We keep getting asked by mountain rescue teams and rural fire crews for a battery multirotor camera drone that they can look after themselves. They search hillsides by day and by night, so it needs a daylight and a thermal camera on a stabilised mount. The view ahead has to be clear, from 20° above the horizon to straight down. It should hover for 18 minutes, and also take an extra 2 kg box underneath, up to 300 x 300 x 180 mm (a loudspeaker or a medical bag), and still manage 14 minutes. All-up weight with the box must stay under 25 kg. The crews already own 44.4 V kit, so stay with that voltage.

It lives in the back of a van. The biggest piece has to lie in a bay 1,200 x 1,100 x 400 mm, and the crew puts it together in gloves, with no tools. Ready to fly it may be 2.2 m wide at most. They land on rough ground, so a touchdown at 1 m/s mustn't damage it, and whatever a worse one breaks should be swapped on site. Rotor blades will get broken, so spares must be cheap and all alike. It flies in drizzle and stands in wet grass.

We'd build about 50 a year, and I want parts and labour under €18,000 each, cameras included. We're a small machining and sheet-metal shop with a nylon powder printer. The printer takes nothing longer than 350 mm, and we have nowhere to laminate composites and nobody trained for it. No big tooling bills for the bodywork, please.

The designer's answer:

**What the aircraft must carry**

I budget 19 kg without the box and 21 kg with it. So much of the frame is metal that I size for 23 kg, or 226 N. The other load cases are:
- 100 N of thrust at any one motor.
- A 1 m/s touchdown, estimated at 7 g: 23 x 9.81 x 7 / 2 = 790 N a leg.
- The packs pushing rearward at 2 g when the aircraft is handled nose up: 5.2 x 9.81 x 2 = 102 N.

**Rotors, view and lift**

1. **Five rotors: a front pair, a rear pair and one on the tail.**
   - The front discs stay out of the camera's first 75° to either side.
   - Four rotors would be cheaper. But the packs load from the rear and put the centre of mass about 60 mm aft, so the rear pair would hover at 65 N each. That takes about 1.9 N m of the motor's rated 2.08.
   - Six with a free front would add an arm, a motor and a controller, about 1 kg, for thrust that isn't needed.
   - With five, the side rotors hover at 52 N and the tail at 19 N (4 x 52 + 19 = 227 N).

2. **584 mm rotors on direct-drive outrunners.**
   - Width is 2 x 690 + 584 = 1,964 mm.
   - At 170 rpm/V a motor gives 0.056 N m/A, so 37 A is 2.08 N m and 53 A is 2.97 N m. Hover with the box asks 1.5, and full thrust about 2.9, for seconds only.
   - Thrust passes through the shaft's end washer and the clamped inner rings to the upper 688 bearing, whose outer ring bears on a shoulder.
   - The tail rotor leans 2.5° sideways: 19 N x sin 2.5° x 0.62 m = 0.5 N m, which cancels its own torque.

3. **Moulded blades on steel pins.** Ten blades an aircraft make 500 a year plus spares, in two hands. That justifies two moulds in glass-filled nylon. Each blade pulls about 2 kN, so a 10 mm pin holds it in double shear and also lets it fold.

**Arms that come off in gloves**

4. **Plug-in arms, not hinged ones.** A hinge packs away too, but a broken arm would then need a workshop. Here arm, motor and controller leave as one piece. A dowel has a different place for each direction of rotation, so an arm fits only where its rotor belongs.

5. **Two over-centre latches a joint, 500 N each.** A threaded ring would collect grit and need a strong grip.
   - Front: 1,000 N x 37 mm = 37 N m against 100 N x 365 mm = 36.5.
   - Rear: the latches sit 17 mm below the axis and the faces reach 32 mm above it, so 1,000 N x 49 mm = 49 N m against 48.5.
   - The arm's own weight relieves each by 3 to 4 N m. A sprung catch locks each lever.

6. **Bought woven carbon tube, 40 mm square, 1.2 mm wall.** The worst bending is where a front spar enters its first block, 544 mm from the motor: 54,400 x 20 / 38,400 = 28 MPa. The same section in aluminium would add about 0.6 kg over 3 m of arms and spars.

**A frame without laminating**

7. **Aluminium plates, 2.28 mm, with spars at three heights.** Carbon plates would be lighter, but we'd have to buy them in. The front spars lie between lower plate and front deck, the rear ones under the rear deck and the tail one above it, so none is notched. Milled blocks are bonded round the spars and the bolts clamp solid metal. Folded rails are the webs between the plates.

8. **Skin printed in nylon, mostly 1.4 mm thick.** Moulds for 50 sets a year would break the cost aim. The 350 mm printer sets the joints; the longest piece, the top hatch, is 328 mm. The belly is 492 mm long, so it is formed in one piece from ASA sheet over a simple tool.

**Legs**

9. **Raked plug-in legs with long skids.** They lift the belly 222 mm, which clears the 180 mm box. Two wire clips hold each leg and a ball plunger takes up its play. Rubber soles touch first. Four M4 shoulder screws, 204 x 240 mm apart, hold the belly, and their heads are the box's studs. Plain screws would have to come out for every box, with a hex key. Each box gets a hanger: a laser-cut aluminium frame, 20 mm wide, 2.28 mm thick and about 0.1 kg, with four keyholes. The crew lifts it over the 10 mm heads and pushes it 12 mm back, so that its 6.5 mm slots rest on (10 - 6.5) / 2 = 1.75 mm of head on either side. A sprung rod at the box's edge snaps in beside one head and locks it, and foam strips take up the play. Like the box, the hanger isn't in the model.

**Holding the picture still**

10. **Three direct-drive axes under the nose, on gel mounts.** The mounts swing at about 20 Hz; the side rotors turn at 4,700 / 60 = 78 Hz and the tail rotor at about 47.

| Axis | Needs | Motor gives |
|---|---|---|
| Pan | 0.04 N m (0.6 kg, 20 mm off, leaning 20°) | 0.15 rated |
| Roll | 0.02 N m (0.4 kg, 5 mm off) | 0.12 rated |
| Tilt | 0.01 N m | 0.03 rated, 0.06 peak |

Pan and roll run in the motors' own bearings. The tilt yoke holds the head on both sides, with a 6800 bearing opposite the motor.

**Power and wiring**

11. **Two 22.2 V, 27 Ah packs in series.** They slide in from the tail, and a gate with a thumb screw holds them. Hover with the box draws 3,500 / 44.4 = 79 A. The autopilot caps current at 220 A, below the 250 A sockets.

12. **The arms' leads run inside.** Each arm's supply and CAN leads pass through the spar, a blind-mate plug in the joint and the tube. A slip ring serves the camera head.

**Making**
- Laser-cut: plates, decks and the boxes' hangers. Laser-cut and folded: rails, tray, gate, pan arm and yoke.
- Milled: collars, blocks, levers, hubs, leg sockets.
- Turned: shafts, pins, spacers, legs, ferrules.
- Sawn from stock: motor brackets, leg angles, skid tubes.
- Nylon powder: skin, pods, camera housing.
- Moulded: blades. Formed from sheet: belly. Bent from spring wire: latch bails and leg clips.
- Bought: carbon tubes, stators and magnets, bearings, controllers, gimbal motors, cameras, packs, connectors, seals, screws.

**Assembly**
1. Bond collars, tubes and blocks in a jig.
2. Build the motors, bolt them to their brackets, screw these to the arms and close the pods.
3. Bolt rails, CAN hub, gimbal controller, spars, dock, tray and decks to the lower plate.
4. Fit the other avionics, power board and harness.
5. Bolt on the leg sockets and the nose sides. Build and calibrate the gimbal on the bench, then raise it into the nose.
6. Fit the rest of the skin and the belly.
7. Plug in legs and arms. Run the motors without blades from a bench supply, then fit the rotors. Slide in the packs last.

For service, with the canopy off, the gimbal leaves with three screws and one plug.

**Check against the brief**
- Hover: 1,199 Wh x 0.8 / 3,050 W = 18.9 min; with the box, / 3,500 W = 16.4 min. Both to be flown. Parachute and stouter legs aren't in this yet: 18 minutes allow 3,197 W, or 19 kg x (3,197 / 3,050)^(2/3) = 19.6 kg. The two will likely add more than that 0.6 kg, so the packs must hold more energy. The present pair fills its tray, so larger ones need a longer tray and battery door.
- Under 25 kg: to be checked. The budget is 21 kg with the box, which leaves 4 kg for parachute, stouter legs and larger packs. If they take more than 2 kg, the load cases for 23 kg must be worked out anew. To be weighed.
- 2 kg box, 180 mm tall: met on level ground, where studs and hanger take 9 mm and 222 - 9 - 180 = 33 mm stays free under it. Its 300 mm width fits between the skids, 2 x (226 - 15) = 422 mm apart. Landing with it on rough ground is to be tested. A stone taller than 33 mm strikes the box, so the stouter legs' length has to be worked out too.
- 44.4 V: met in the aircraft, 2 x 22.2 V in series. Charging isn't shown: a 44.4 V charger needs a dock that joins both packs in series. Which chargers do your crews own?
- 2.2 m wide: met, 1,964 mm.
- Van bay: met without the parachute. The body is 1,011 mm long, about 930 mm wide with its latch levers hanging outward, and about 305 mm high. The camera head hangs 33 mm below the belly, so the body needs a cradle to lie on. Cradle floor and a parachute on the roof must share the other 400 - 305 = 95 mm, which is to be checked.
- No tools in the field, limbs swapped on site: met for legs, packs, the aircraft's own arms and the box, which is hung on its studs and locked by hand. Missed for a spare arm, whose two latch screws must first be set to the body's bails with a hex key. The latch adjustment must move from the arm to the body and be set there with a gauge. Working in gloves is to be tested.
- View: met for the head's travel, 30° up to 100° down. At 20° up, the nose enters pictures more than about 30° high, so the widest zoom is to be tested and, if the nose shows, limited at that angle.
- 1 m/s touchdown: to be tested. That a level one stays elastic isn't shown: the centre of mass lies about 121 mm behind the feet, so the foot joint must be worked out for 790 N x 121 mm = 96 N m, the leg's top, which leans forward, for 790 N x 186 mm = 147 N m, and the skid, which lands on its ends, for 432 N x 362 mm = 156 N m. With all of a leg's load on its rear skid tip it's missed: 790 N x 362 mm = 286 N m bends the leg, which is then swapped. Leg, foot joint and skid must be made stout enough to stay elastic under that load, and the leg's socket and mount stronger still, so that a worse landing breaks only what the crew can swap. Their sizes and added weight have to be worked out.
- Blade spares: moulding serves the price. All alike is missed, as there are two hands to stock. Changing one takes a hex key. Would your crews accept two kinds of spare blade?
- Drizzle and wet grass: to be tested. The roof's joints have lips or foam tape, and the belly stands 222 mm up, but the cooling slots and the belly's vent holes are open. The power board must get a waterproof coating.
- €18,000: not costed. Bought tube, flat aluminium and a printed skin serve it; parachute and larger packs add to the price. Parts and hours must be added up before release.

**Weak spots**
- Losing a side rotor means coming down. A parachute that also stops the other rotors must be added. Its lowest working height has to be tested, and its weight will likely use up the hover's spare 0.9 minutes.
- The arm joints have little margin, so each latch must be set to its 500 N. That must rise to 750 N (in front 1,500 N x 37 mm = 55.5 N m, 1.5 times the load), with stiffer bails and a harder push on the levers.
- Under downward load a rear joint opens at about 1,000 N x 7 mm = 7 N m (10.5 with latches of 750 N). At 7 g the arm's own weight makes up to 7 x 4 = 28 N m, so even a 1 m/s touchdown can gape it for an instant. Whether latches and plug bear that is to be tested. To keep the joint shut, the collars' faces must reach 28,000 / 1,500 = 19 mm below the latches.
- A broken power-switch lead leaves the aircraft on, which is right in flight; on the ground, disarming stops the motors.

The model that follows doesn't show these changes yet. Parachute, packs with their charging, legs with their mounts, the board's coating, and latches with their faces and adjustment must be settled before I release it for building.

design.py (build123d, millimetres) builds the pieces and their assembly, and ends with product, the parts list, where each made piece names the folder of its shop programs. Its other words: bodies: what moves as one, the first standing still; joins: how the copies of a body hold; joints: a tree, each at 0 in the pose drawn; stops: copies that meet at the end of a range; cables: drawn only; order: each copy with the way it comes from, and how far; show: about six seconds of the product at work; limbs: a latch, tab or flap that bends as part of its piece; yearly: how many are made in a year; spec: the ratings, loads, sizes and flows of such a product; drives: what moves each axis; tools: tool points with their payload; balances: it walks, flies, swims or balances. Part 1 of 6:

FILE: design.py
"""ISR surveillance multirotor: five rotors on plug-in arms, a faceted fuselage and a three-axis camera gimbal."""
import functools
import math
from collections import namedtuple

from build123d import *


UP, DOWN = (0, 0, 1), (0, 0, -1)
PLUS_X, MINUS_X, PLUS_Y, MINUS_Y = (1, 0, 0), (-1, 0, 0), (0, 1, 0), (0, -1, 0)
SIDES = (1, -1)
STANDING = (Align.CENTER, Align.CENTER, Align.MIN)
HANGING = (Align.CENTER, Align.CENTER, Align.MAX)
PITCH = {2.5: 0.45, 3: 0.5, 4: 0.7, 5: 0.8, 6: 1, 8: 0.75}
CLEARANCE = {2.5: 2.9, 3: 3.4, 4: 4.5, 5: 5.5, 6: 6.4}
DRILL_STEP = 25.4 / 64
LEAD_IN = 0.5
EDGE_BREAK = 0.3  # on the lower plate's outline and windows, which hands and leads meet
GLUE_GAP = 0.1
PIN_PRESS = 0.02
WALL = 1.4  # of the printed covers

# ---- Frame: a lower plate and two decks, with the spars bolted between them
PLATE_T = 2.28
PLATE_Z = 334
PLATE_UNDER = PLATE_Z - PLATE_T
BLOCK_H, BLOCK_L, BLOCK_W, BLOCK_R, BLOCK_BOLT = 46, 62, 12, 1, 26  # closed blocks are bonded round the spars, so each M4 clamps solid metal, at 2.5 N m
BLOCK_THREAD, BLOCK_FOOT, BLOCK_FILLET = 12, 10, 7
ROOT_BEAM_X, ROOT_BEAM_BOLT, ROOT_BEAM_WINDOW, ROOT_BEAM_LAND, ROOT_SCREW_X, ROOT_SCREW_Z = -700, -62, (-44, 22, 32), 3, -2, 12  # a front spar's last block runs on to the rail, and hands it the leg's load
POST_FLATS, SHORT_POST, TALL_POST, BELLY_POST, POST_THREAD = 8, 26, 72, 108, 14
FRONT_DECK_Z = PLATE_Z + BLOCK_H
REAR_DECK_Z = FRONT_DECK_Z + SHORT_POST
FRONT_DECK_TOP, REAR_DECK_TOP = FRONT_DECK_Z + PLATE_T, REAR_DECK_Z + PLATE_T
RISER_W, RISER_END, RISER_WINDOW_D, RISER_H = 8, 6, 13, SHORT_POST - PLATE_T
RAIL_T, RAIL_FLANGE, RAIL_L, RAIL_NOSE, RAIL_SPLAY = 1.21, 16, 622, (44, -572), 3.6
RAIL_BOLT_Y, RAIL_BOLTS, RAIL_WINDOW_D = 10, (12, 130, 296, 424, 540, 562, 584, 606), 29
RAIL_WINDOWS, RAIL_LEAD_HOLE, RAIL_LEAD_HOLE_D = (70, 175, 215, 255, 340, 380, 465), 595, 22
TAIL_RAIL_X, TAIL_RAIL_START, TAIL_RAIL_STEP, TAIL_RAIL_TAPER = 52, -2, 158, [(176, 43), (288, 16)]  # two channels are the webs between plate and rear deck, and carry the packs' overhang; y and height
TAIL_RAIL_BOLTS, TAIL_RAIL_OVERHANG_BOLTS, TAIL_RAIL_WINDOWS, TAIL_RAIL_WINDOW_D = (6, 36, 72, 106, 150), (219, 280), (26, 77, 126), 36
CLINCH_HOLE, COVER_PAD = 4.2, 3.5

# ---- Arms: origin on the motor's axis, x outward along the arm
FRONT_MOTOR, FRONT_SWEEP, FRONT_Z = (690, -392), -36, PLATE_Z + BLOCK_H / 2
REAR_MOTOR, REAR_SWEEP, REAR_Z = (678, 398), 27, REAR_DECK_Z - BLOCK_H / 2
TAIL_MOTOR, TAIL_Z = (0, 680), REAR_DECK_TOP + BLOCK_H / 2
TAIL_CANT = 2.5  # the odd rotor leans sideways, so that its thrust cancels its own torque and the other four share the load evenly
FRONT_JOINT, FRONT_SPAR_END, FRONT_BLOCKS = -365, ROOT_BEAM_X - 8, (-550, -640)
REAR_JOINT, REAR_SPAR_END, REAR_BLOCKS = -485, -686, (-526, -676)
TUBE, TUBE_R, TUBE_WALL = 40, 10, 1.2
BLOCK_PIN, BLOCK_PIN_L, BLOCK_PIN_Y = 3, 6, 5  # a dowel in the inner block sets the arm's length, and lets the block on one way round only
SPAR_BUSH = (18, 6, 1.5)  # bore, sleeve and flange of the bush that guards the leads
SLEEVE, SLEEVE_R, SLEEVE_L = TUBE - 2 * (TUBE_WALL + GLUE_GAP), TUBE_R - TUBE_WALL - GLUE_GAP, 30
SLEEVE_POCKET, SLEEVE_POCKET_R, SLEEVE_SCREW, PLUG_HOLLOW, END_HOLLOW = SLEEVE - 6, 7, 13, 42, 35
COLLAR, COLLAR_R, SOCKET_L, PLUG_L = 46, 6, 14, 20
LATCH_DROP, COLLAR_HORN, HORN_GAP = 17, (18, 32), 15  # on the rear arms the latches lie below the axis and the faces meet up to two horns, so that lift leaves the joint shut
SPIGOT_D, SPIGOT_PLAY, SPIGOT_L, WIRE_BORE = 30, 0.05, 32, 25
KEY_PIN, KEY_PIN_L, KEY_PIN_SUNK, KEY_PLAY = 4, 24, 10, 0.2  # the key is in 5.5 before the contacts meet
KEY_PLACES = {1: (16.5, 16.5), -1: (18, -18)}  # by the rotor's hand; the plug's other hole is blanked, so an arm fits only where its hand belongs
LOCK_SCREW_AT, TOP_SCREW, CONTACT_L, RIVET_X, RIVET = 5, 21, 9, -292, (3, 5, 0.8)  # the rivets' shank, head and its height
SOCKET_DEPTH, SOCKET_FLOOR, SOCKET_FLOOR_HOLE = SOCKET_L + SLEEVE_L, 6, 18  # the receptacle is screwed to this floor from the joint's face, and is drawn out that way with its leads
RECEPTACLE_FLANGE, RECEPTACLE_SCREWS = 2, [(10, 5.5), (-5, -10)]
SEAL_BORE, SEAL_CORD, SEAL_GROOVE_W, SEAL_GROOVE_DEPTH = 33, 1.5, 2.2, 1.2  # an O-ring 32 x 1.5 is stretched round the groove's inner wall, and stays there when the arm is out
EAR_W, EAR_FILLET, SOCKET_EAR, PLUG_EAR, PLUG_EAR_L = 14, 6.5, 37, 44, 9
TONGUE_W, TONGUE_TOP, TONGUE_RAMP, TONGUE_PLAY = 6, 56, 4.5, 0.3  # on the socket's ear: the lever's fork straddles it, and the catch snaps into it
CATCH_AT, CATCH_PIN, CATCH_HOLE, CATCH_THREAD, CATCH_STROKE, CATCH_BODY = (-7, 49), 3, 3.8, 6, 3, 6
ANVIL_H, ANVIL_TIP, ANVIL_L = 31.5, PLUG_EAR_L + 1, 8  # a set screw in the plug's ear takes up the bail's tolerance
WIRE_D, WIRE_PLAY, WIRE_BEND = 3, 0.2, 4.5
BAIL_H, BAIL_W, KEEPER_SCREW_H = 31, EAR_W + 2 * WIRE_BEND, 35.4
BAIL_RISE, BAIL_FALL, BAIL_ARCH, BAIL_FREE = 26, 13, 12, 3.5  # the arched legs are the latch's spring: shut, they are stretched 0.5 and pull with 500 N
BAIL_PIVOT = -SOCKET_L + WIRE_D / 2 + WIRE_PLAY
LEVER_W, LEVER_PIN, LEVER_PIN_L, LEVER_T, LEVER_KNEE, LEVER_TAIL, LEVER_WINDOW = BAIL_W - WIRE_D - 2 * WIRE_PLAY, 4, 28, 10, 19, -8.5, (19, 42, 9)
FINGER_L, FINGER_R, PAST_CENTRE, HEEL_R, HEEL_RISE, LEVER_SWING, BAIL_OPEN = 14, 2, 4.5, 4, 30, 90, 38
BAIL_TILT, LEVER_BELLY = 5, 6.3  # the half-open lever lies with its belly on the collar's edge, which sets its finger on the anvil just as far below its seat as it then rolls up
FINGER_SLOPE = math.radians(BAIL_TILT + PAST_CENTRE)
LEVER_PIVOT = ANVIL_TIP + FINGER_R + FINGER_L * math.cos(FINGER_SLOPE)
BAIL_L = (LEVER_PIVOT - BAIL_PIVOT) / math.cos(math.radians(BAIL_TILT))
LEVER_PIVOT_H = BAIL_H + BAIL_L * math.sin(math.radians(BAIL_TILT))
HEEL_L = (LEVER_PIVOT_H - TUBE / 2 - HEEL_R) / math.sin(math.radians(LEVER_SWING - HEEL_RISE))
TUBE_TIP, BAND, BAND_R, BAND_L, BOSS, BOSS_R, BOSS_L = -50, 44, 9, 8, 35.9, 4, 12
BRACKET_W, BRACKET_H, BRACKET_T, BRACKET_END, BRACKET_SCREW_Z = 42, 34, 3, 32, 8
CONTROLLER_SCREWS = [(-6, -4), (14, -4)]  # x, z
ARM_LEADS = {"black": (7, -6, 0), "white": (3, -2, 8)}  # supply and CAN: diameter, y and z
BRACKET_START, GROMMET_X = TUBE_TIP + BAND_L, TUBE_TIP - SLEEVE_L + END_HOLLOW
POD_TOP, POD_BOTTOM, POD_WALL, POD_EDGE, POD_SLOT, POD_SCREW_X, POD_PAD = 20.7, -22.5, WALL, 7, 46, -21, 3
POD_PLAN = [(BRACKET_START + 0.3, 26, 0), (8, 41, 22), (46, 29, 20)]
LAMP_X, LAMP_STEM, POD_LINE, POD_FOOT_X, POD_FOOT = 4, 8, (7, 38), -22, (12, 5)

# ---- Motors and rotors: heights above the arm's axis
MOTOR_Z, BASE_FLATS, BASE_FLOOR, BASE_RIM, BASE_WELL, BASE_PAD, BASE_WEB = 21, 70, 5, 20, 65, 41, 2.5
BASE_SLOTS, BASE_SLOT_H, BASE_SLOT_RUN, BASE_SLOT_D, BASE_SLOT_AT = (7, 13), 3, 10, 20, 40.5  # cooling air goes in through two slots in each flat
MOTOR_PCD, PHASE_HOLE, PHASE_LEAD, RETAINER_HOLE, TOWER_HOLE = 32, (22, 5), 3.6, 12, 14  # the phases are 2.5 mm2 in silicone
TOWER_D, TOWER_STEP, TOWER_H, STATOR_SEAT = 22, 25, 29.5, 9  # the coils stand 2.5 above the floor and the tips of its screws
BEARING_688, BEARING_BORE, BEARING_SEAT, PRELOAD_WASHER = (8, 10.6, 16, 5), 16.03, 28, (15.8, 12.8, 1)  # the wave washer presses on the lower outer ring
STATOR_D, STATOR_H, SLOTS, POLES, AIR_GAP, MAGNET_T = 55, 20, 24, 28, 0.4, 1.8
RING_D, RING_H = 63, STATOR_H + 2
RING_BORE = STATOR_D + 2 * (AIR_GAP + MAGNET_T)
STATOR_Z = MOTOR_Z + STATOR_SEAT
BELL_Z, BELL_H, BELL_RIM, BELL_SKIRT, BELL_RECESS, BELL_HUB, BELL_VENTS = STATOR_Z + RING_H, 6, 2.5, 1.8, 1, 28, 6
SHAFT_D, SHAFT_PRESS, SHAFT_HEAD, SHAFT_HEAD_H = 8, 0.04, 11, 3  # the head carries the thrust and centres the hub
ABUTMENT, END_WASHER_T, END_WASHER_PILOT, SHAFT_SHORT = 10, 1.5, 0.8, 1.4  # the shaft ends short, so its screw clamps the inner rings and spacers
HUB_Z, HUB_FOOT, HUB_CAP_T, HUB_SPOT, HUB_SCREW, HUB_END_R, HUB_MIDDLE_R = BELL_Z + BELL_H, 4, 3.5, 3.2, 10, 10, 15
HUB_BOSS_D, HUB_BOSS_H = 29, 1.5
BLADE_BOLT, BLADE_BOLT_D, BLADE_ROOT_D, BLADE_ROOT_T, BLADE_EDGE, BLADE_PLAY, BLADE_FOLD = 24, 5, 26, 8, 0.9, 0.2, (-107, 109)
BLADE_EYE_T, BLADE_BOSS_D = 6, 15.6  # the eye is as thick as moulds without sinking, with a boss round the pin
PIVOT_D, PIVOT_PRESS, PIVOT_HEAD, PIVOT_HEAD_H, PIVOT_PLAY = 10, 0.05, 12, 1, 0.05  # a steel pin in double shear bears each blade's 2 kN
PIVOT_SUNK = 2  # its plain shank goes on into the cap, so it centres the top washer while the spring is still free
THRUST_WASHER, WAVE_WASHER = (16, 10.2, 0.5), (15.5, 10.5, 1)  # they set the friction that the blade folds against
ROTOR_RPM = 6600
BLADE = [  # radius, leading edge, trailing edge, pitch angle, thickness: a 23 x 9.5 inch rotor, with 100 N of thrust at full speed
    (28, 11, -11, 0, 5.4), (41, 11.5, -12.5, 3, 5.6), (58, 14, -20, 15, 5.2), (82, 16, -33, 20, 4.3), (112, 16, -36, 17, 3.9), (145, 15, -27, 14, 3.5),
    (180, 13, -20, 12, 3.0), (220, 11, -17, 10, 2.6), (255, 9, -14, 8.5, 2.2), (278, 6, -12, 7.5, 1.9), (292, 0, -11, 7, 1.7)]

SEAM, SCRIBE_W, SCRIBE_DEPTH, SKIRT = 0.3, 0.9, 0.4, (5, 8)
NOSE_TIP = [  # y, roof half width, roof height, roof radius, chine half width, chine height, floor height
    (-649, 10, 356, 5, 18, 347, 334), (-644, 16, 365, 8, 28, 352, 326), (-633, 23, 376, 11, 39, 360, 319), (-615, 29, 387, 14, 49, 369, 312)]
NOSE = [NOSE_TIP[-1], (-515, 36, 426, 28, 67, 376, 305), (-415, 41, 458, 30, 85, 376, 297), (-315, 45, 484, 16, 103, 376, 286)]
HULL = [NOSE[-1], (-245, 46, 487, 16, 120.2, 372, 282), (-140, 48, 483, 16, 146, 366, 277), (180, 48, 467, 16, 146, 366, 277)]
NOSE_JOINT, HULL_END = HULL[0][0], HULL[-1][0]
CAP_JOINT, CANOPY_FRONT, CANOPY_SILL = -560, -604, 382
SHOULDER_JOINT, HATCH_END, FLANK_JOINT, ROOF_HALF = -119, 6, 29, 57  # joints between the printed sections
LAP, LAP_ROOT, TAPE_T, TAPE_SQUEEZED, TAPE_MARGIN = 7, 3, 2, 1.4, 1  # a lip runs under each joint of the roof; hatch and canopy lie on theirs with foam tape
GLUE_LAPS = {"shoulder": (66, 80), "roof": (36, 176)}  # x and y of the tongues that line up the glued sections
CAP_SCREWS, CAP_TAB, CANOPY_SCREW, CANOPY_TAB = [(-583, 362), (-583, 330)], (325, 367), (-418, 351), 7
GRILLE_AT, GRILLE, GRILLE_H = (-530, 345), (50, 54), 8
DISPLAY_AT, DISPLAY = (-249, 333), (80, 33)
NOSE_SCREWS = [(20, -478), (32, -345)]
FLANK_SCREWS = [(87, -302), (117, -170), (124, 62), (122, 170)]
SHOULDER_SEAM, SHOULDER_SCREW, FAIRING_ROOT, FAIRING_TIP, WINDOW_START, SIGHT_HOLE = -530, -578, -440, -315, -510, -462
FRONT_FAIRING = [(SHOULDER_SEAM + SEAM, 38, -49, 34), (-410, 26, -23, 25.5), (FRONT_JOINT - SOCKET_L - SEAM, 24, -23, 24)]  # x, half width, bottom, top
REAR_FAIRING = [(FAIRING_ROOT, 34, -32, 36, 13), (FAIRING_TIP - 12, 21.9, -21.9, 21.9, 11.9), (FAIRING_TIP, 21.4, -21.4, 21.4, 11.4)]  # x, half width, bottom, top, radius
KEEL = [(-539, 33, -84), (-480, 28, -60), (-402, 20, -33)]  # x, half width, bottom
KEEL_SCREWS = (-522, -482)
KEEL_TAPER, KEEL_SEAM, KEEL_SIDE_SCREW = 0.2, -492, (-516, -56)  # x and z of the screw
HATCH_SCREW_Y, HATCH_PAD, HATCH_WASHER, SWITCH_PAD = -62, 17, (9, 4.2, 1.2), (-534, -55, -6)
HATCH_TAB, HATCH_LUG_Y = (48, 450), NOSE_JOINT + 3  # two screws behind the canopy
SWITCHES, SWITCH_BUSH, SWITCH_WALL, SWITCH_VENT = [(-8, -3), (8, 4)], 6, 3, (8, -9.5, 5)
TAIL_ANTENNA, SIDE_ANTENNA = (0, 196, 466.5), (-450, -40, 31)
BELLY_T, BELLY_EDGE, BELLY_DRAFT, BELLY_RAMP = 1.35, 12, 5, (-105, 291)
BELLY_FLOOR = PLATE_UNDER - BELLY_POST - BELLY_T
BELLY_PLAN = [(88, -312, 16), (130, -140, 60)]
BELLY_SCREWS = [(side * 102, y) for y in (-80, 160) for side in SIDES]
BELLY_WASHER, BELLY_STUD = (9, 4.3, 0.8), [(0, -10), (1.5, -10), (2, -9.5), (2, 0), (3, 0), (3, 4), (5, 4), (5, 7), (0, 7)]  # the box's keyholes slide in behind the studs' heads, so the belly stays on
FIN_Y, FIN_T, FIN_FOOT, FIN_RIB, FIN_ROOT, FIN_TIP = -96, 1.6, 16, 6, (238, 300), (206, 211, 285)  # a web between belly and leg: z of its root; x and z of its outer edge
COWL = [(HULL_END + SEAM, 126, 382, 146, 366, 122, 222), (300, 92, 372, 108, 356, 92, 226), (362, 76, 364, 92, 350, 78, 229)]  # y, roof, chine and floor: half width, height
COWL_SCREWS, COWL_BOSS, DOOR_WALL, DOOR_RIM = [(side * 45, 300) for side in SIDES], 38, 1.2, (3, 10)
INSERT_D, INSERT_L, INSERT_HOLE = 4, 4, 7

# ---- Packs and avionics
PACK, PACK_Y, PACK_PLUG, PACK_PLAY, PACK_HANDLE = (61, 206, 91), 128, (42, 14, 20), 0.4, (12, 22, 70)
TRAY_T, TRAY_W, TRAY_H, TRAY_FLANGE, TRAY_L, TRAY_SCREWS = 1.21, 129, 96, 17, 218, (16, 98, 180)
DOCK_T, DOCK_SCREW_X, DOCK_PLUG_Z, SOCKET_WALL = 14, 24, 300, 3  # the dock closes the tray's end, so a pack that is upside down stands proud and bars the gate
DIVIDER_T, DIVIDER_L, DIVIDER_TAB, HOLD_DOWN_W, HOLD_DOWN_PLAY = 3, 172, (150, 166), 36, 0.6
PACK_X, PACK_Z = (DIVIDER_T + PACK[0]) / 2 + PACK_PLAY, PLATE_UNDER - TRAY_H + TRAY_T
PAD, PAD_SQUEEZED = (46, 70, 5), 3.5
GATE_T, GATE_W, GATE_BEND, GATE_TONGUE, GATE_SCREW, GATE_Y = 3.04, 48, 4, (30, 4), (0, 312), PACK_Y + PACK[1] + PAD_SQUEEZED
BOARD, BOARD_T, BOARD_Y, BOARD_STANDOFF = (120, 150), 2, -160, 12  # it hangs face down under the plate, so that no drip gets into its plugs, and is plugged from below
BOARD_SCREWS = [(side * x, y) for x, y in ((54, 68), (31, 4), (54, -69)) for side in SIDES]
TERMINAL_AT, TERMINAL_H, OUTLET_PITCH, SWITCH_PLUG = (13, 10), 10, 17, (-50.5, 14)
PLUG_PITCH, SWITCH_WAYS, WAYS_5V, WAYS_12V = 2.5, 2, 3, 4  # JST XA; each voltage has its own number of ways, so no lead fits a socket that would harm it
BOARD_PLUGS = {  # x of pin 1 along the front edge, and ways
    "Status display": (-44, WAYS_5V), "Autopilot": (-32, WAYS_5V), "Radio": (-11, WAYS_12V), "Mission computer": (4, WAYS_12V), "Gimbal controller": (32, WAYS_12V)}
GROMMET_WINDOW, GROMMET_YS, GROMMET_WALL = (84, 26, 10), (-256, -53), 2.5  # where the leads go up through the plate
DATA_HOLE, LEAD_HOLE_D, LEAD_BORE = (26, 97), 10.5, 8  # where the packs' data leads go up; hole and bore of the round grommets
LEAD_D, LEAD_Z, HOLDER, HOLDER_Y, HOLDER_SCREW = 6, 307, (48, 10, 31), -18, 15  # the packs' leads snap into a holder, halfway to the board
DAMPER_D, DAMPER_H = 10, 12  # soft gel mounts: the gimbal swings on them at 20 Hz and the autopilot at 25 Hz, well below the rotors
AUTOPILOT_Y, AUTOPILOT_PLATE, AUTOPILOT_DAMPER = -108, (114, 64), (50, 25)
GNSS_Y, GNSS, GNSS_EAR, COMPASS_SCREW = -205, (50, 14), 31, 3  # one ear takes an M4 and the other an M3, so the compass goes on only facing forward
MODULES = {  # size of the case, place
    "Radio": ((48, 70, 18), (38, -195, FRONT_DECK_TOP)), "Mission computer": ((52, 76, 26), (-38, -195, FRONT_DECK_TOP)), "CAN hub": ((40, 46, 14), (0, 62, PLATE_Z)),
    "Gimbal controller": ((42, 50, 12), (0, -410, PLATE_Z)), "Autopilot": ((52, 46, 20), (0, AUTOPILOT_Y, FRONT_DECK_TOP + DAMPER_H + PLATE_T))}
MODULE_EAR, MODULE_EAR_T = 4.5, 3

# ---- Legs: origin where leg and skid meet, z up the leg
LEG_FOOT, LEG_RAKE = (226, -61.5, 22), 15
LEG_SOCKET_Z, LEG_SOCKET_L, LEG_SOCKET_D, LEG_SPIGOT, LEG_SPIGOT_L, LEG_PLAY = 250, 90, 36, 30, 52, 0.1
LEG_Z, LEG_TOP_D, LEG_FOOT_D, LEG_BORE = 27, 32, 27, 25
LEG_KEY, LEG_KEY_L, LEG_KEY_H = 4, 6, LEG_SPIGOT_L - 5  # a dowel in the socket meets a notch in the leg, so the leg goes home only one way round
LEG_SOCKET_TOP = (33, 32)  # diameter and depth of the relief above the spigot
LEG_CAP_D, LEG_CAP_H, LEG_CAP_PLUG, LEG_CAP_PLUG_R = 38, 14, 10, LEG_SOCKET_TOP[0] / 2 - GLUE_GAP
LUG_T, LUG_L, LUG_H, CLIP_HEIGHTS, PLUNGER_H = 10, 104, 35, (10, 41), 25
PLUNGER_BOSS, PLUNGER_L, PLUNGER_BALL = (14, 17, 6), 9, 0.3  # a ball plunger M4 takes the play out of the leg
CLIP_D, CLIP_PIN, CLIP_POINT, CLIP_LOOP, CLIP_KINK, CLIP_WRAP, CLIP_FLARE, CLIP_TAIL, CLIP_LIFT = 2.5, (-38, 36), 0.9, 6, 6, 110, 45, 13, 1.5
LEG_PLATE_T, ANGLE, ANGLE_T, ANGLE_L, ANGLE_WINDOW, ANGLE_Y, LEG_BOLT_Z, LEG_BOLT_PITCH = 6.35, 45, 6, 80, 20, -68, 297, 60
ANGLE_SCREWS = [(x, y) for x in (-17, -35) for y in (-30, 30)]
FERRULE_D, FERRULE_H, FERRULE_PLUG, FERRULE_STUB, FERRULE_SUNK, FERRULE_BLEND = 27, 7, 35, 20, 6, 1.5
TEE_D, TEE_FLATS, TEE_FRONT, TEE_COLLARS, TEE_REAR, TEE_SPIGOT, TEE_BORE, TEE_CORE, TEE_GROOVE, TEE_PIN_L = 29.5, 30, -20, 15, 72, 30, 21, 12, (32, 44, 22), 28
SKID_D, SKID_WALL, SKID_FRONT, SKID_REAR, SKID_CAP_L = 28, 1.4, -170, 362, 20
SKID_CAP_NOSE = (22, 12)  # diameter and length; the caps' soles hold the tee 7 clear, so that rubber and tubes spring before it lands
SKID_FLUTES, SKID_FLUTE_R, SKID_FLUTE_DEPTH = 4, 3, 0.4

# ---- Gimbal: origin in the middle of the head, which looks along -y
HEAD_AT, PAN_POSE = (0, -523, 237), 14
GIMBAL_DAMPER, GIMBAL_PLATE, NECK_HOLE = (21, 29), (54, 72), 46
PAN_MOTOR, ROLL_MOTOR, TILT_MOTOR = (40, 22, 13, 30), (35, 17, 8, 22), (28, 13, 6, 17)  # diameter, length, bore, screw circle
GIMBAL_TOP = PLATE_Z + DAMPER_H - HEAD_AT[2]
GIMBAL_T, GIMBAL_BEND, PAN_ARM_Z, PAN_ARM_W, PAN_BUSH = 3.04, 4, 58, 30, (14, 12, 3)
FLANGE_D, FLANGE_T, FLANGE_RECESS, FLANGE_PCD, FLANGE_ANGLES = 44, 7, 1, 36, (25, 155, 270)  # the gimbal is one unit: its flange passes the holes in nose and plate, and three uneven screws clock it
PAN_LEAD, FLANGE_LINER = (-8, 14), (3.3, 2.4)  # where the pan motor's lead leaves, and the sleeve round it
GIMBAL_PLUG, GIMBAL_PLUG_Y, GIMBAL_PLUG_SUNK = (20, 8, 10), -14, 4  # the unit's one plug, in the controller's top
NECK_D, NECK_DISC, NECK_DISC_T, NECK_BORE, NECK_WEB = 38, 62, 3, 12, 2.5
NECK_PILOT, NECK_PILOT_BORE, NECK_LEDGE = (PAN_MOTOR[2] - 0.05, 2), 10, 1  # it centres the neck in the motor's bore
SLIP_FLANGE, SLIP_BODY, SLIP_ROTOR, SLIP_TOP, SLIP_PCD = (24, 2), (12.4, 24), (8, 35), 16, 18.5  # diameter and length, from the gimbal's flange
SLIP_SLEEVE_L = 5  # only a sleeve of sponge turns the slip ring's rotor, so that end floats
NECK_Z, PAN_TOP = PAN_ARM_Z + GIMBAL_T, GIMBAL_TOP - FLANGE_T
NECK_H = PAN_TOP - PAN_MOTOR[1] - NECK_Z
YOKE_HALF, YOKE_BACK, YOKE_CORNER, YOKE_H, YOKE_EYE = 46.5, 58, 14, 20, 19
ROLL_Y = YOKE_BACK + GIMBAL_T
HEAD = [(-46, 38, 29, 15, 18), (-22, 44, 48, 22, 24), (22, 44, 48, 22, 24), (44, 30, 27, 12, 14)]  # y, half width, half height, chamfer across and up
HEAD_WALL, FACE_T, HEAD_SCREW, HEAD_MOUNTS, HEAD_PAD, CAMERA_SCREW_Z = 1.6, 4, (33.5, 27.5), (-25, 22), 3.5, 7
HEAD_RIM, HEAD_RIM_T, CORD_D, CORD_GROOVE, CORD_BEND, CORD_Z = 3.6, 4, 1.5, (1.8, 1.2), 3, 21.5  # the halves close on two rubber cords, which pass inside their screws
HEAD_WELL, HEAD_WELL_MOUTH = 6.2, -27  # from this y on, the screws' wells are open to the facet, so that their rims keep a wall
HEAD_VENT, FACE_NOTCH = (0, -14), (17, -21.5, 6, 3.5)  # x and z of a membrane that lets the head breathe; x, top, width and height of two notches in the face
TILT_BACKSTOP = (-19, 14)  # y and z of a peg that meets the yoke, so that the head can't wind up its cable when the power is off
WINDOW_SEAT, SENSOR_WINDOW_D, SENSOR_WINDOWS = 2.5, 5, [(-5, 19), (-6, -18)]
WINDOWS = {"Day window": (14, 36), "Thermal window": (-19, 26)}  # x, diameter
CHEEK = [(45.3, 31), (51, 29), (58, 20)]  # x, half height
CHEEK_SCREW_Z, CHEEK_PAD = 14.5, 5.5
FRAME_RIGHT, FRAME_LEFT, FRAME_BACK, FRAME_FRONT, FRAME_H, FRAME_T, FRAME_BOSS = YOKE_HALF - TILT_MOTOR[1], -40, 26, -14, 28, 3, 6
CAMERAS = {"Day camera": (13, 28, 52), "Thermal camera": (-19, 22, 44)}  # x, width, length
BEARING_6800, TILT_SEAT, TILT_THREAD, TILT_RELIEF, TILT_BORE, TILT_FLATS = (10, 12.9, 19, 5), 19.05, 8, 1.5, 5, 11
TILT_PRESS, TILT_PLAY = 0.01, 0.1  # the bearing's seat is m5, and the journal ahead of it slips through the ring
FOAM_T, FOAM_SQUEEZED, SOFT_GRIP = 2, 1.4, 0.4  # soft rings are so much smaller than what they grip
TILT_SEALS = {  # rings of foam round what turns with the head: bore, and x of both ends
    "Tilt motor seal": (TILT_MOTOR[0], FRAME_RIGHT + 0.5, FRAME_RIGHT + 6), "Tilt shaft seal": (BEARING_6800[0], HEAD_RIM - HEAD[1][1], -HEAD[1][1])}


# ---------------------------------------------------------------- sketches and holes

def outline(corners, plane=Plane.XY):
    """A face through (u, v, radius) corners, each rounded with its own radius."""
    points, edges, ends = [Vector(u, v) for u, v, _ in corners], [], []
    for k, (_, _, radius) in enumerate(corners):
        here = points[k]
        back, on = (points[k - 1] - here).normalized(), (points[(k + 1) % len(points)] - here).normalized()
        half = math.acos(back.dot(on)) / 2
        ends.append((here + back * (radius / math.tan(half)), here + (back + on).normalized() * (radius / math.sin(half) - radius), here + on * (radius / math.tan(half))))
    for k, (start, middle, end) in enumerate(ends):
        if corners[k][2]:
            edges.append(Edge.make_three_point_arc(start, middle, end))
        edges.append(Edge.make_line(end, ends[(k + 1) % len(ends)][0]))
    face = Face(Wire(edges))
    return plane * (face if face.normal_at().Z > 0 else -face)


def inset(corners, wall):
    """The corners of a convex outline, moved inward by a wall."""
    points, moved = [Vector(u, v) for u, v, _ in corners], []
    for k, (_, _, radius) in enumerate(corners):
        back, on = (points[k - 1] - points[k]).normalized(), (points[(k + 1) % len(points)] - points[k]).normalized()
        p = points[k] + (back + on).normalized() * (wall / math.sin(math.acos(back.dot(on)) / 2))
        moved.append((p.X, p.Y, max(radius - wall, 0.5) if radius else 0))
    return moved


def both(half):
    """The corners of one half, and their mirror images across u = 0."""
    return [*half, *((-u, v, radius) for u, v, radius in reversed(half))]


def oblong(width, height, radius):
    return both([(width / 2, -height / 2, radius), (width / 2, height / 2, radius)])


def hexagon(flats, plane=Plane.XY):
    return outline([(u, v, 0) for u, v in on_circle(flats / math.cos(math.radians(30)), 6)], plane)


def belt(circles, plane=Plane.XY):
    """The face inside a belt that is drawn anticlockwise round (u, v, radius) circles."""
    normals, edges = [], []
    for (u0, v0, r0), (u1, v1, r1) in zip(circles, [*circles[1:], circles[0]]):
        span = Vector(u1 - u0, v1 - v0)
        normals.append(span.normalized().rotate(Axis.Z, -math.degrees(math.acos((r0 - r1) / span.length))))
        edges.append(Edge.make_line(Vector(u0, v0) + normals[-1] * r0, Vector(u1, v1) + normals[-1] * r1))
    for k, (u, v, radius) in enumerate(circles):
        edges.append(Edge.make_tangent_arc(edges[k - 1 if k else len(circles) - 1] @ 1, normals[k - 1].rotate(Axis.Z, 90), edges[k] @ 0))
    face = Face(Wire(edges))
    return plane * (face if face.normal_at().Z > 0 else -face)


def across_x(x):
    return Plane.YZ.offset(x)


def across_y(y):
    """u is x and v is z; the normal points to -y."""
    return Plane.XZ.offset(-y)


def level(z):
    return Plane.XY.offset(z)


def facing(at, way):
    """A place whose z points that way."""
    return Plane(origin=tuple(at), z_dir=tuple(way)).location


def point(frame, *at):
    return (frame * Pos(*at)).position


def heading(frame, way):
    return point(frame, *way) - frame.position


def plan(frame, x, y, radius=0):
    """A corner given in a limb's frame, as seen from above."""
    return (*tuple(point(frame, x, y, 0))[:2], radius)


def on_circle(diameter, count, start=0):
    return [(diameter / 2 * math.cos(a), diameter / 2 * math.sin(a)) for a in (math.radians(start + 360 * k / count) for k in range(count))]


def corners_of(x, y):
    return [(sx * x, sy * y) for sx in SIDES for sy in SIDES]


def rod(at, way, diameter, length, mode=Mode.ADD):
    with Locations(facing(at, way)):
        Cylinder(diameter / 2, length, align=STANDING, mode=mode)


def block(plane, u, v, w, mode=Mode.ADD):
    """A box between the limits u, v and w in a plane's own axes."""
    with Locations(plane.location * Pos(min(u), min(v), min(w))):
        Box(abs(u[1] - u[0]), abs(v[1] - v[0]), abs(w[1] - w[0]), align=Align.MIN, mode=mode)


def turned(profile):
    """Revolves (radius, z) corners about z."""
    revolve(outline([(r, z, 0) for r, z in profile], Plane.XZ), Axis.Z)


Bore = namedtuple("Bore", "at along d depth kind blind", defaults=("drill", False))  # kind: drill, ream or tap


def drilled_depth(hole):
    """How deep the drill's full diameter goes."""
    return hole.depth + ({"tap": 3 * PITCH.get(hole.d, 0), "ream": 1, "drill": 0}[hole.kind] if hole.blind else 0)


def drill_size(hole):
    return {"tap": round(hole.d - PITCH.get(hole.d, 0), 2 if hole.d < 3 else 1), "ream": round(hole.d - 0.2, 1) if hole.d < 13 else math.floor((hole.d - 0.2) / DRILL_STEP) * DRILL_STEP, "drill": hole.d}[hole.kind]


def drill(holes):
    """Cuts holes; a blind one ends in the drill's point."""
    tools = []
    for hole in holes:
        pilot, deep = drill_size(hole) / 2, drilled_depth(hole)
        foot = [(pilot, hole.depth)] * (pilot < hole.d / 2) + [(pilot, deep)] * (deep > hole.depth) + [(0, deep + pilot / math.tan(math.radians(59)))]
        profile = [(0, 0), (hole.d / 2, 0), (hole.d / 2, hole.depth), *(foot if hole.blind else [(0, hole.depth)])]
        tools.append(facing(hole.at, hole.along) * Solid.revolve(outline([(r, z, 0) for r, z in profile], Plane.XZ), 360, Axis.Z))
    add(tools, mode=Mode.SUBTRACT)


def through_plate(spots, screw, kind="drill", thickness=PLATE_T):
    return [Bore((x, y, thickness), DOWN, screw if kind == "tap" else CLEARANCE[screw], thickness, kind) for x, y, *_ in spots]


def clinch_holes(spots):
    return [Bore((x, y, PLATE_T), DOWN, CLINCH_HOLE, PLATE_T) for x, y in spots]


def from_both_sides(x, half, d, depth, kind="drill", z=0):
    return [Bore((x, side * half, z), (0, -side, 0), d, depth, kind) for side in SIDES]


def from_above_and_below(x, half, d, depth, kind="drill"):
    return [Bore((x, 0, side * half), (0, 0, -side), d, depth, kind) for side in SIDES]


def from_three_sides(*hole):
    return from_both_sides(*hole) + from_above_and_below(*hole)[:1]


def lead_in(part, axis, at, radius):
    """Chamfers the round edge of that radius which lies at that place along the axis."""
    chamfer([e for e in part.edges().filter_by(GeomType.CIRCLE) if abs(e.radius - radius) < 0.01 and abs(e.arc_center.dot(axis.direction) - at) < 0.01], LEAD_IN)


def lead_in_end(part, axis, end):
    """Chamfers the outline of the first (0) or last (-1) face along the axis."""
    chamfer(part.faces().sort_by(axis)[end].outer_wire().edges(), LEAD_IN)


def folded(path, thickness, radius):
    """The section of a bent strip: path is the corners of its outer face, and the metal lies to the left."""
    points, outer, inner = [Vector(*p) for p in path], [], []
    for k, here in enumerate(points):
        ways = [(b - a).normalized() for a, b in zip(points[max(k - 1, 0):k + 1], points[max(k - 1, 0) + 1:k + 2])]
        lefts = [Vector(-way.Y, way.X) for way in ways]
        mitre = (lefts[0] + lefts[-1]) * (thickness / (1 + lefts[0].dot(lefts[-1])))
        radii = (0, 0) if len(ways) == 1 else (radius + thickness, radius)[::1 if ways[0].cross(ways[1]).Z > 0 else -1]
        outer.append((here.X, here.Y, radii[0]))
        inner.append((here.X + mitre.X, here.Y + mitre.Y, radii[1]))
    return outer + inner[::-1]


def wire_path(start, way, toward, moves):
    """A number is a straight, (angle,) a turn about the wire, and (angle, radius) a bend; a negative bend goes away from toward, and a third number is a spring's preload."""
    here, way, toward, edges = Vector(start), Vector(way), Vector(toward), []
    for move in moves:
        if not isinstance(move, tuple):
            edges.append(Edge.make_line(here, here + way * move))
            here += way * move
        elif len(move) == 1:
            toward = toward.rotate(Axis((0, 0, 0), way), *move)
        else:
            angle, radius, *_ = move
            centre, axis = here + toward * math.copysign(radius, angle), Axis((0, 0, 0), way.cross(toward))
            middle, end = (centre + (here - centre).rotate(axis, angle * share) for share in (0.5, 1))
            edges.append(Edge.make_three_point_arc(here, middle, end))
            here, way, toward = end, way.rotate(axis, angle), toward.rotate(axis, angle)
    return Wire(edges)


# ---------------------------------------------------------------- where the limbs lie

def arm_frame(motor, sweep, z, side=1):
    return Location((side * motor[0], motor[1], z), (0, 0, sweep if side > 0 else 180 - sweep))


FRONT_ARMS = [arm_frame(FRONT_MOTOR, FRONT_SWEEP, FRONT_Z, side) for side in SIDES]
REAR_ARMS = [arm_frame(REAR_MOTOR, REAR_SWEEP, REAR_Z, side) for side in SIDES]
TAIL_LINE = arm_frame(TAIL_MOTOR, 90, TAIL_Z)
TAIL_ARM = TAIL_LINE * Rot(TAIL_CANT, 0, 0)
FRONT, REAR = FRONT_ARMS[0], REAR_ARMS[0]
LEGS = [Location((side * LEG_FOOT[0], *LEG_FOOT[1:]), (LEG_RAKE, 0, 0)) for side in SIDES]
ANGLES = [Location((side * (LEG_FOOT[0] - LUG_T / 2), ANGLE_Y, PLATE_UNDER - LEG_PLATE_T), (0, 0, 90 - 90 * side)) for side in SIDES]
RAILS = [Pos(side * RAIL_NOSE[0], RAIL_NOSE[1], FRONT_Z) * Rot(0, 0, 90 - side * RAIL_SPLAY) * Rot(90 - 90 * side, 0, 0) for side in SIDES]
GIMBAL = Location(HEAD_AT, (0, 0, PAN_POSE))
BOARD_PLACE = Location((0, BOARD_Y, PLATE_Z - BOARD_STANDOFF), (0, 180, 0))
ROOT_BEAMS = [arm * Pos(ROOT_BEAM_X, 0, 0) * Rot(90 - 90 * side, 0, 0) for arm, side in zip(FRONT_ARMS, SIDES)]
RAIL_WEB = Plane(ROOT_BEAMS[0].inverse() * RAILS[0] * Rot(90, 0, 0))  # as the root beam sees it; the normal points outward


def block_bolts(arms, stations):
    return [plan(arm, x, side * BLOCK_BOLT)[:2] for arm in arms for x in stations for side in SIDES]


def rail_bolts(stations):
    return [plan(rail, x, RAIL_BOLT_Y)[:2] for rail in RAILS for x in stations]


def on_rail_web(x, z=0):
    """Where a line along the root beam meets the rail."""
    return RAIL_WEB.intersect(Axis((x, 0, z), PLUS_Y))


def module_screws(name):
    (_, length, _), (x, y, _) = MODULES[name]
    return [(x, y + side * (length / 2 + MODULE_EAR)) for side in SIDES]


def mirrored(spots):
    return [(side * x, y) for side in SIDES for x, y in spots]


FRONT_BOLTS, REAR_BOLTS, TAIL_BOLTS = block_bolts(FRONT_ARMS, FRONT_BLOCKS), block_bolts(REAR_ARMS, REAR_BLOCKS), block_bolts([TAIL_LINE], REAR_BLOCKS)
DECK_BOLTS, RISER_BOLTS = rail_bolts(RAIL_BOLTS[2:4]), rail_bolts(RAIL_BOLTS[4:])
GIMBAL_DAMPERS = [(x, HEAD_AT[1] + y) for x, y in corners_of(*GIMBAL_DAMPER)]
AUTOPILOT_DAMPERS = [(x, AUTOPILOT_Y + y) for x, y in corners_of(*AUTOPILOT_DAMPER)]
BOARD_POSTS = [(x, BOARD_Y + y) for x, y in BOARD_SCREWS]
TRAY_BOLT_X = TRAY_W / 2 + TRAY_FLANGE - 6
TRAY_BOLTS = mirrored([(TRAY_BOLT_X, PACK_Y + y) for y in TRAY_SCREWS])
DOCK_SCREWS = mirrored([(DOCK_SCREW_X, PACK_Y - DOCK_T / 2)])
KEEL_BOLTS = [plan(arm, x, 0)[:2] for arm in FRONT_ARMS for x in KEEL_SCREWS]
SHOULDER_SCREWS = [plan(arm, SHOULDER_SCREW, 0)[:2] for arm in FRONT_ARMS]
ROOT_BEAM_BOLTS = (BLOCK_BOLT, -BLOCK_BOLT, ROOT_BEAM_BOLT)
ROOT_BOLTS = [plan(beam, 0, y)[:2] for beam in ROOT_BEAMS for y in ROOT_BEAM_BOLTS]
ROOT_SCREW_STATION = RAIL_WEB.to_local_coords(on_rail_web(ROOT_SCREW_X)).X
HATCH_POST, GNSS_POSTS = (0, HATCH_SCREW_Y), [(0, GNSS_Y - GNSS_EAR), (0, GNSS_Y + GNSS_EAR)]
DECK_POSTS = [HATCH_POST, *GNSS_POSTS]
TAIL_RAIL_SCREWS, TAIL_DECK_SCREWS = (mirrored([(TAIL_RAIL_X - RAIL_BOLT_Y, y) for y in ys]) for ys in (TAIL_RAIL_BOLTS + TAIL_RAIL_OVERHANG_BOLTS, TAIL_RAIL_BOLTS))
HOLDER_SCREWS = mirrored([(HOLDER_SCREW, HOLDER_Y)])
NUTS_ON_PLATE, NUTS_UNDER_PLATE = KEEL_BOLTS, [GATE_SCREW] + GIMBAL_DAMPERS + module_screws("CAN hub") + module_screws("Gimbal controller")
NUTS_UNDER_DECK = SHOULDER_SCREWS + AUTOPILOT_DAMPERS + module_screws("Radio") + module_screws("Mission computer")


# ---------------------------------------------------------------- shell

def hull_section(row, wall=0, open_below=False):
    y, roof, top, radius, chine, chine_z, bottom = row
    reach = 3 if wall and open_below else 1
    tuck, skirt, foot, shoulder = (radius, radius, radius, radius) if y < CAP_JOINT else (*SKIRT, 3, 4)
    half = [(chine - tuck * reach, bottom + skirt * (1 - reach), 0 if open_below else foot), (chine, bottom + skirt, foot), (chine, chine_z, shoulder), (roof, top, radius)]
    return outline(inset(both(half), wall), across_y(y))


@functools.cache
def nose_body(wall=0):
    tip = [(row[0] + wall * share, *row[1:]) for row, share in zip(NOSE_TIP, (1, 0.6, 0.2, 0))]
    with BuildPart() as nose:
        loft([hull_section(row, wall) for row in tip])
        loft([hull_section(row, wall) for row in NOSE])
    return nose.part


@functools.cache
def hull_body(wall=0):
    rows = [*HULL[:-1], (HULL_END - wall, *HULL[-1][1:])]
    with BuildPart() as hull:
        loft([hull_section(row, wall, open_below=True) for row in rows], ruled=True)
    return hull.part


FRONT_SHOULDER = [  # front and rear foot in plan, bottom, front chine and rake, top, rear rake and chine
    ((60, -172), (60, 100), 284, 398, 52, 455, 70, 420), ((135, -146), (135, 66), 277, 366, 32, 415, 52, 387), ((188, -120), (215, 5), 298, 372, 14, 398, 20, 386),
    (plan(FRONT, SHOULDER_SEAM, -38)[:2], plan(FRONT, SHOULDER_SEAM, 38)[:2], 308, 384, 6, 391, 6, 384)]
REAR_SHOULDER = [
    ((30, 10), (30, 152), 330, 400, 90, 465, 8, 450), ((140, 62), (140, 168), 330, 368, 60, 452, 14, 425),
    (plan(REAR, -512, -54)[:2], plan(REAR, -512, 40)[:2], 330, 404, 32, 432, 14, 410),
    (plan(REAR, FAIRING_ROOT - SEAM, -34)[:2], plan(REAR, FAIRING_ROOT - SEAM, 34)[:2], 330, 409, 10, 419.5, 10, 409)]


LEDGE = [  # in front of the shoulder, beside the leg's socket: height and plan
    (336, [(150, -128, 1), (186, -116, 1), (190, -112, 1), (186, -106, 1)]), (367, [(146, -138, 1), (202, -153, 5), (204, -108, 1), (180, -106, 1)])]


def shoulder_section(row, wall):
    front, rear, bottom, front_chine, front_rake, top, rear_rake, rear_chine = row
    span = Vector(*rear) - Vector(*front)
    width, foot = span.length, 240 if wall else bottom
    corners = [(0, foot, 0), (width, foot, 0), (width, rear_chine, 7), (width - rear_rake, top, 7), (front_rake, top, 7), (0, front_chine, 7)]
    return outline(inset(corners, wall), Plane(origin=front, x_dir=span, z_dir=span.cross(Vector(UP))))


def shoulder_body(rows, wall=0):
    with BuildPart() as shoulder:
        loft([shoulder_section(row, wall) for row in rows])
        if wall:
            extrude(shoulder_section(rows[-1], wall), 1)
    return shoulder.part

def side_plane(rows, y, z, side=1):
    """The upright flat side between two rows, at y and z: u runs along it, v up, and the normal outward."""
    (y0, *_, half0, _, _), (y1, *_, half1, _, _) = rows
    along = Vector(side * (half1 - half0), y1 - y0)
    return Plane(origin=(side * (half0 + (half1 - half0) * (y - y0) / (y1 - y0)), y, z), x_dir=along * side, z_dir=along.cross(Vector(UP)) * side)


def nose_side(y, z, side=1):
    return side_plane((NOSE[0], NOSE[-1]), y, z, side)


DISPLAY_PLANE = side_plane((HULL[0], HULL[2]), *DISPLAY_AT)
SWITCH_PLANE = Plane(origin=point(REAR, *SWITCH_PAD), x_dir=heading(REAR, PLUS_X), z_dir=heading(REAR, MINUS_Y))
NOSE_WALL = WALL * nose_side(0, 0).z_dir.X
FLANK_PANEL = [(-272, 455), (-205, 455), (-205, 414), (-262, 414)]  # y and z of what is scribed into the skin
RIVET_RINGS = [(-296, 456, 3.5), (-293, 388, 3.5), (-180, 384, 3.5), (-199, 349, 2.5), (-172, 299, 2.5)]
WAIST_PANEL = [(62, 441), (76, 441), (90, 415), (76, 415)]
CANOPY_PANEL = [(-597, 389), (-327, 389), (-327, 500), (-597, 500)]
CHEEK_LINE = [(-608, CANOPY_SILL - 4), (-628, 345), (-626, 330), (-608, 312)]
CHIN_LINE_Z, CHIN_LINE_X, FAIRING_BAND = 332, 16, 5
FAIRING_LINE = [(-496, -5), (-402, 4)]  # x and z
ROOF_PANEL, ROOF_PANEL_Y = (40, 84), -220


def insert_hole(at, way, screw=3):
    rod(at, way, screw + 1, INSERT_HOLE, Mode.SUBTRACT)


@functools.cache
def half_body(wall=0):
    """The hull with its right shoulders."""
    with BuildPart() as body:
        add(hull_body(wall))
        add(shoulder_body(FRONT_SHOULDER, wall))
        add(shoulder_body(REAR_SHOULDER, wall))
    return body.part


def layer(body, outer, inner, x, y, z=(CANOPY_SILL + 2, 500)):
    """What lies between two depths under a body's skin, within the limits x, y and z."""
    with BuildPart() as skin:
        block(Plane.XY, x, y, z)
        add(body(outer), mode=Mode.INTERSECT)
        add(body(inner), mode=Mode.SUBTRACT)
    return skin.part


def lip(body, gap, root, reach):
    """It grows from a section's wall within the limits root, and lies a gap under the neighbour's within the limits reach."""
    with BuildPart() as tongue:
        add(layer(body, WALL / 2, 2 * WALL + gap, *root))
        add(layer(body, WALL + gap, 2 * WALL + gap, *reach))
    return tongue.part


def side_lip(y):
    """Under the hatch's right edge."""
    return lip(hull_body, TAPE_SQUEEZED, ((ROOF_HALF, ROOF_HALF + LAP_ROOT), y), ((ROOF_HALF - LAP, ROOF_HALF + 1), y))


def front_lip(x):
    """Under the canopy's rear edge."""
    with BuildPart() as tongue:
        add(layer(hull_body, WALL / 2, 2 * WALL + TAPE_SQUEEZED, x, (NOSE_JOINT, NOSE_JOINT + LAP_ROOT)))
        add(layer(nose_body, WALL + TAPE_SQUEEZED, 2 * WALL + TAPE_SQUEEZED, x, (NOSE_JOINT - LAP, NOSE_JOINT)))
    return tongue.part


def panel_line(corners):
    """The line round a panel, in a sketch."""
    rounded = [(u, v, 2) for u, v in corners]
    add(outline(rounded))
    add(outline(inset(rounded, SCRIBE_W)), mode=Mode.SUBTRACT)


def scribed(sketch, reach, body=hull_body):
    """The groove that a sketch leaves in a body's skin."""
    with BuildPart() as groove:
        extrude(sketch, reach)
        add(body(SCRIBE_DEPTH), mode=Mode.SUBTRACT)
    return groove.part


@functools.cache
def nose_shell():
    with BuildPart() as room:
        add(nose_body(WALL))
        extrude(hull_section(NOSE[-1], WALL), -1)
        for x, y in mirrored(NOSE_SCREWS):
            rod((x, y, PLATE_UNDER), DOWN, 10, 60, Mode.SUBTRACT)
        for side in SIDES:
            block(nose_side(CAP_JOINT, 0, side), (side * 1, side * 14), (CAP_TAB[0] - 1, CAP_TAB[1] + 1), (-NOSE_WALL - 5, 1), Mode.SUBTRACT)
            well = nose_side(*CANOPY_SCREW, side)
            rod(well.origin, -well.z_dir, 13, CANOPY_TAB, Mode.SUBTRACT)
            block(nose_side(CANOPY_SCREW[0], CANOPY_SILL, side), (-10, 10), (1, 24), (-CANOPY_TAB - 5, 1), Mode.SUBTRACT)
    with BuildPart() as shell:
        add(nose_body())
        add(room.part, mode=Mode.SUBTRACT)
    return shell.part


def make_nose_cap():
    with BuildSketch(across_x(-60)) as line:
        add(outline(folded(CHEEK_LINE, SCRIBE_W, 2)))
        with Locations((CHEEK_LINE[2][0], CHIN_LINE_Z)):
            Rectangle(30, SCRIBE_W, align=(Align.MAX, Align.CENTER))
    with BuildSketch(level(CHIN_LINE_Z)) as chin:
        with Locations([(side * CHIN_LINE_X, CHEEK_LINE[2][0]) for side in SIDES]):
            Rectangle(SCRIBE_W, 30, align=(Align.CENTER, Align.MAX))
    with BuildPart() as cap:
        add(nose_shell())
        add(scribed(line.sketch, 120, nose_body), mode=Mode.SUBTRACT)
        add(scribed(chin.sketch, -30, nose_body), mode=Mode.SUBTRACT)
        block(Plane.XY, (-99, 99), (-700, CAP_JOINT - SEAM), (250, 500), Mode.INTERSECT)
        block(Plane.XY, (-99, 99), (CANOPY_FRONT, 0), (CANOPY_SILL, 500), Mode.SUBTRACT)
        for plane in (nose_side(y, z, side) for y, z in CAP_SCREWS for side in SIDES):
            rod(plane.offset(1).origin, -plane.z_dir, CLEARANCE[4], 5, Mode.SUBTRACT)
    return cap.part


@functools.cache
def make_right_nose_side():
    well = nose_side(*CANOPY_SCREW)
    with BuildPart() as side:
        add(nose_shell())
        block(Plane.XY, (GLUE_GAP, 150), (CAP_JOINT, NOSE_JOINT - SEAM), (250, CANOPY_SILL), Mode.INTERSECT)
        rod((0, HEAD_AT[1], 280), UP, NECK_HOLE, 40, Mode.SUBTRACT)
        block(nose_side(CAP_JOINT, 0), (8, -30), CAP_TAB, (-NOSE_WALL - 4.6, -NOSE_WALL - 0.02))
        for plane in (nose_side(y, z) for y, z in CAP_SCREWS):
            insert_hole(plane.offset(-1).origin, -plane.z_dir, 4)
        rod(well.offset(1).origin, -well.z_dir, 8.5, CANOPY_TAB - 1.5, Mode.SUBTRACT)
        rod(well.origin, -well.z_dir, CLEARANCE[3], 9, Mode.SUBTRACT)
        block(nose_side(*GRILLE_AT), (-13, 13), (-17, 17), (-4, 1), Mode.SUBTRACT)
        for x, y in NOSE_SCREWS:
            insert_hole((x, y, PLATE_UNDER), DOWN)
    return side.part


def make_left_nose_side():
    return mirror(make_right_nose_side(), Plane.YZ)


def make_canopy():
    with BuildSketch(across_x(-110)) as line:
        panel_line(CANOPY_PANEL)
    with BuildPart() as canopy:
        add(nose_shell())
        block(Plane.XY, (-150, 150), (CANOPY_FRONT + SEAM, NOSE_JOINT - SEAM), (CANOPY_SILL + SEAM, 500), Mode.INTERSECT)
        add(scribed(line.sketch, 220, nose_body), mode=Mode.SUBTRACT)
        for side in SIDES:
            tab = nose_side(*CANOPY_SCREW, side)
            block(tab, (-9, 9), (-7, CANOPY_SILL - CANOPY_SCREW[1] + 3), (-CANOPY_TAB - 4.6, -CANOPY_TAB))
            insert_hole(tab.offset(-CANOPY_TAB).origin, -tab.z_dir)
    return canopy.part


def make_canopy_seal():
    return layer(nose_body, WALL, WALL + TAPE_T, (-150, 150), (NOSE_JOINT - LAP + TAPE_MARGIN, NOSE_JOINT - TAPE_MARGIN))


def make_vent_grille():
    with BuildPart() as grille:
        loft([outline(oblong(*GRILLE, 3)), outline(oblong(GRILLE[0] - 16, GRILLE[1] - 12, 3), level(GRILLE_H))])
        extrude(outline(oblong(26, 34, 2)), GRILLE_H - WALL, mode=Mode.SUBTRACT)
        with BuildSketch(level(GRILLE_H)):
            with GridLocations(14, 9, 2, 4):
                SlotOverall(11, 5.5)
        extrude(amount=-GRILLE_H, mode=Mode.SUBTRACT)
    return grille.part


@functools.cache
def half_shell():
    """The right half of the middle of the fuselage, with both of its shoulders."""
    shoulder_screw = (*SHOULDER_SCREWS[0], FRONT_DECK_TOP)
    with BuildPart() as room:
        add(half_body(WALL))
        extrude(hull_section(HULL[0], WALL, open_below=True), 1)
        rod(shoulder_screw, UP, 17, 30, Mode.SUBTRACT)
        for x, y in FLANK_SCREWS:
            block(level(PLATE_Z), (x - 6, x + 26), (y - 6, y + 6), (0, 9), Mode.SUBTRACT)
    with BuildPart() as shell:
        add(half_body())
        loft([outline(corners, level(z)) for z, corners in LEDGE], ruled=True)
        add(room.part, mode=Mode.SUBTRACT)
        block(Plane.XY, (ROOF_HALF, 400), (-400, 400), (200, 500), Mode.INTERSECT)
        block(Plane.XY, (0, 142), (HULL_END - 4, HULL_END + 1), (200, 364), Mode.SUBTRACT)
        block(Plane(REAR), (WINDOW_START, FAIRING_ROOT + 5), (-80, 80), (-90, 26), Mode.SUBTRACT)  # a hand reaches the latches here
        rod(point(REAR, SIGHT_HOLE, 0, 30), UP, 12, 30, Mode.SUBTRACT)
        rod(shoulder_screw, UP, CLEARANCE[3], 30, Mode.SUBTRACT)
        rod(Vector(shoulder_screw) + (0, 0, COVER_PAD), UP, 13, 30, Mode.SUBTRACT)
        for x, y in FLANK_SCREWS:
            insert_hole((x, y, PLATE_Z), UP)
    return shell.part


def fore_hull():
    """The hull ahead of the shoulders: flank and shoulder part along its skin."""
    with BuildPart() as fore:
        add(hull_body(-GLUE_GAP))
        block(Plane.XY, (0, 400), (-400, SHOULDER_JOINT), (200, 500), Mode.INTERSECT)
    return fore.part


@functools.cache
def front_flank():
    with BuildSketch(across_x(ROOF_HALF + 2)) as lines:
        panel_line(FLANK_PANEL)
        for y, z, radius in RIVET_RINGS:
            with Locations((y, z)):
                Circle(radius)
                Circle(radius - SCRIBE_W, mode=Mode.SUBTRACT)
    x, z = HATCH_TAB
    with BuildPart() as lug:
        block(Plane.XY, (x - 6, x + 30), (HATCH_LUG_Y, HATCH_LUG_Y + 9), (z - 5, z + 5))
        add(hull_body(WALL / 2), mode=Mode.INTERSECT)
    with BuildPart() as flank:
        add(half_shell())
        add(fore_hull(), mode=Mode.INTERSECT)
        add(lug.part)
        add(side_lip((HATCH_LUG_Y + SEAM, SHOULDER_JOINT)))
        add(front_lip((ROOF_HALF, 150)))
        add(lip(hull_body, GLUE_GAP, (GLUE_LAPS["shoulder"], (SHOULDER_JOINT - LAP_ROOT, SHOULDER_JOINT)), (GLUE_LAPS["shoulder"], (SHOULDER_JOINT - 1, SHOULDER_JOINT + LAP))))
        add(scribed(lines.sketch, 90), mode=Mode.SUBTRACT)
        insert_hole((x, HATCH_LUG_Y, z), PLUS_Y)
    return flank.part


def make_right_front_flank():
    with BuildPart() as flank:
        add(front_flank())
        extrude(outline(oblong(DISPLAY[0] + 0.6, DISPLAY[1] + 0.6, 1), DISPLAY_PLANE), 4, both=True, mode=Mode.SUBTRACT)
    return flank.part


def make_left_front_flank():
    return mirror(front_flank(), Plane.YZ)


@functools.cache
def make_right_shoulder():
    with BuildPart() as shoulder:
        add(half_shell())
        block(Plane.XY, (0, 400), (FRONT_SHOULDER[0][0][1], FLANK_JOINT), (200, 500), Mode.INTERSECT)
        add(fore_hull(), mode=Mode.SUBTRACT)
        add(side_lip((SHOULDER_JOINT + GLUE_GAP, FLANK_JOINT)))
        add(lip(half_body, SEAM, ((ROOF_HALF, 400), (FLANK_JOINT - LAP_ROOT, FLANK_JOINT)), ((ROOF_HALF, 400), (FLANK_JOINT - 1, FLANK_JOINT + LAP))))
    return shoulder.part


def make_left_shoulder():
    return mirror(make_right_shoulder(), Plane.YZ)
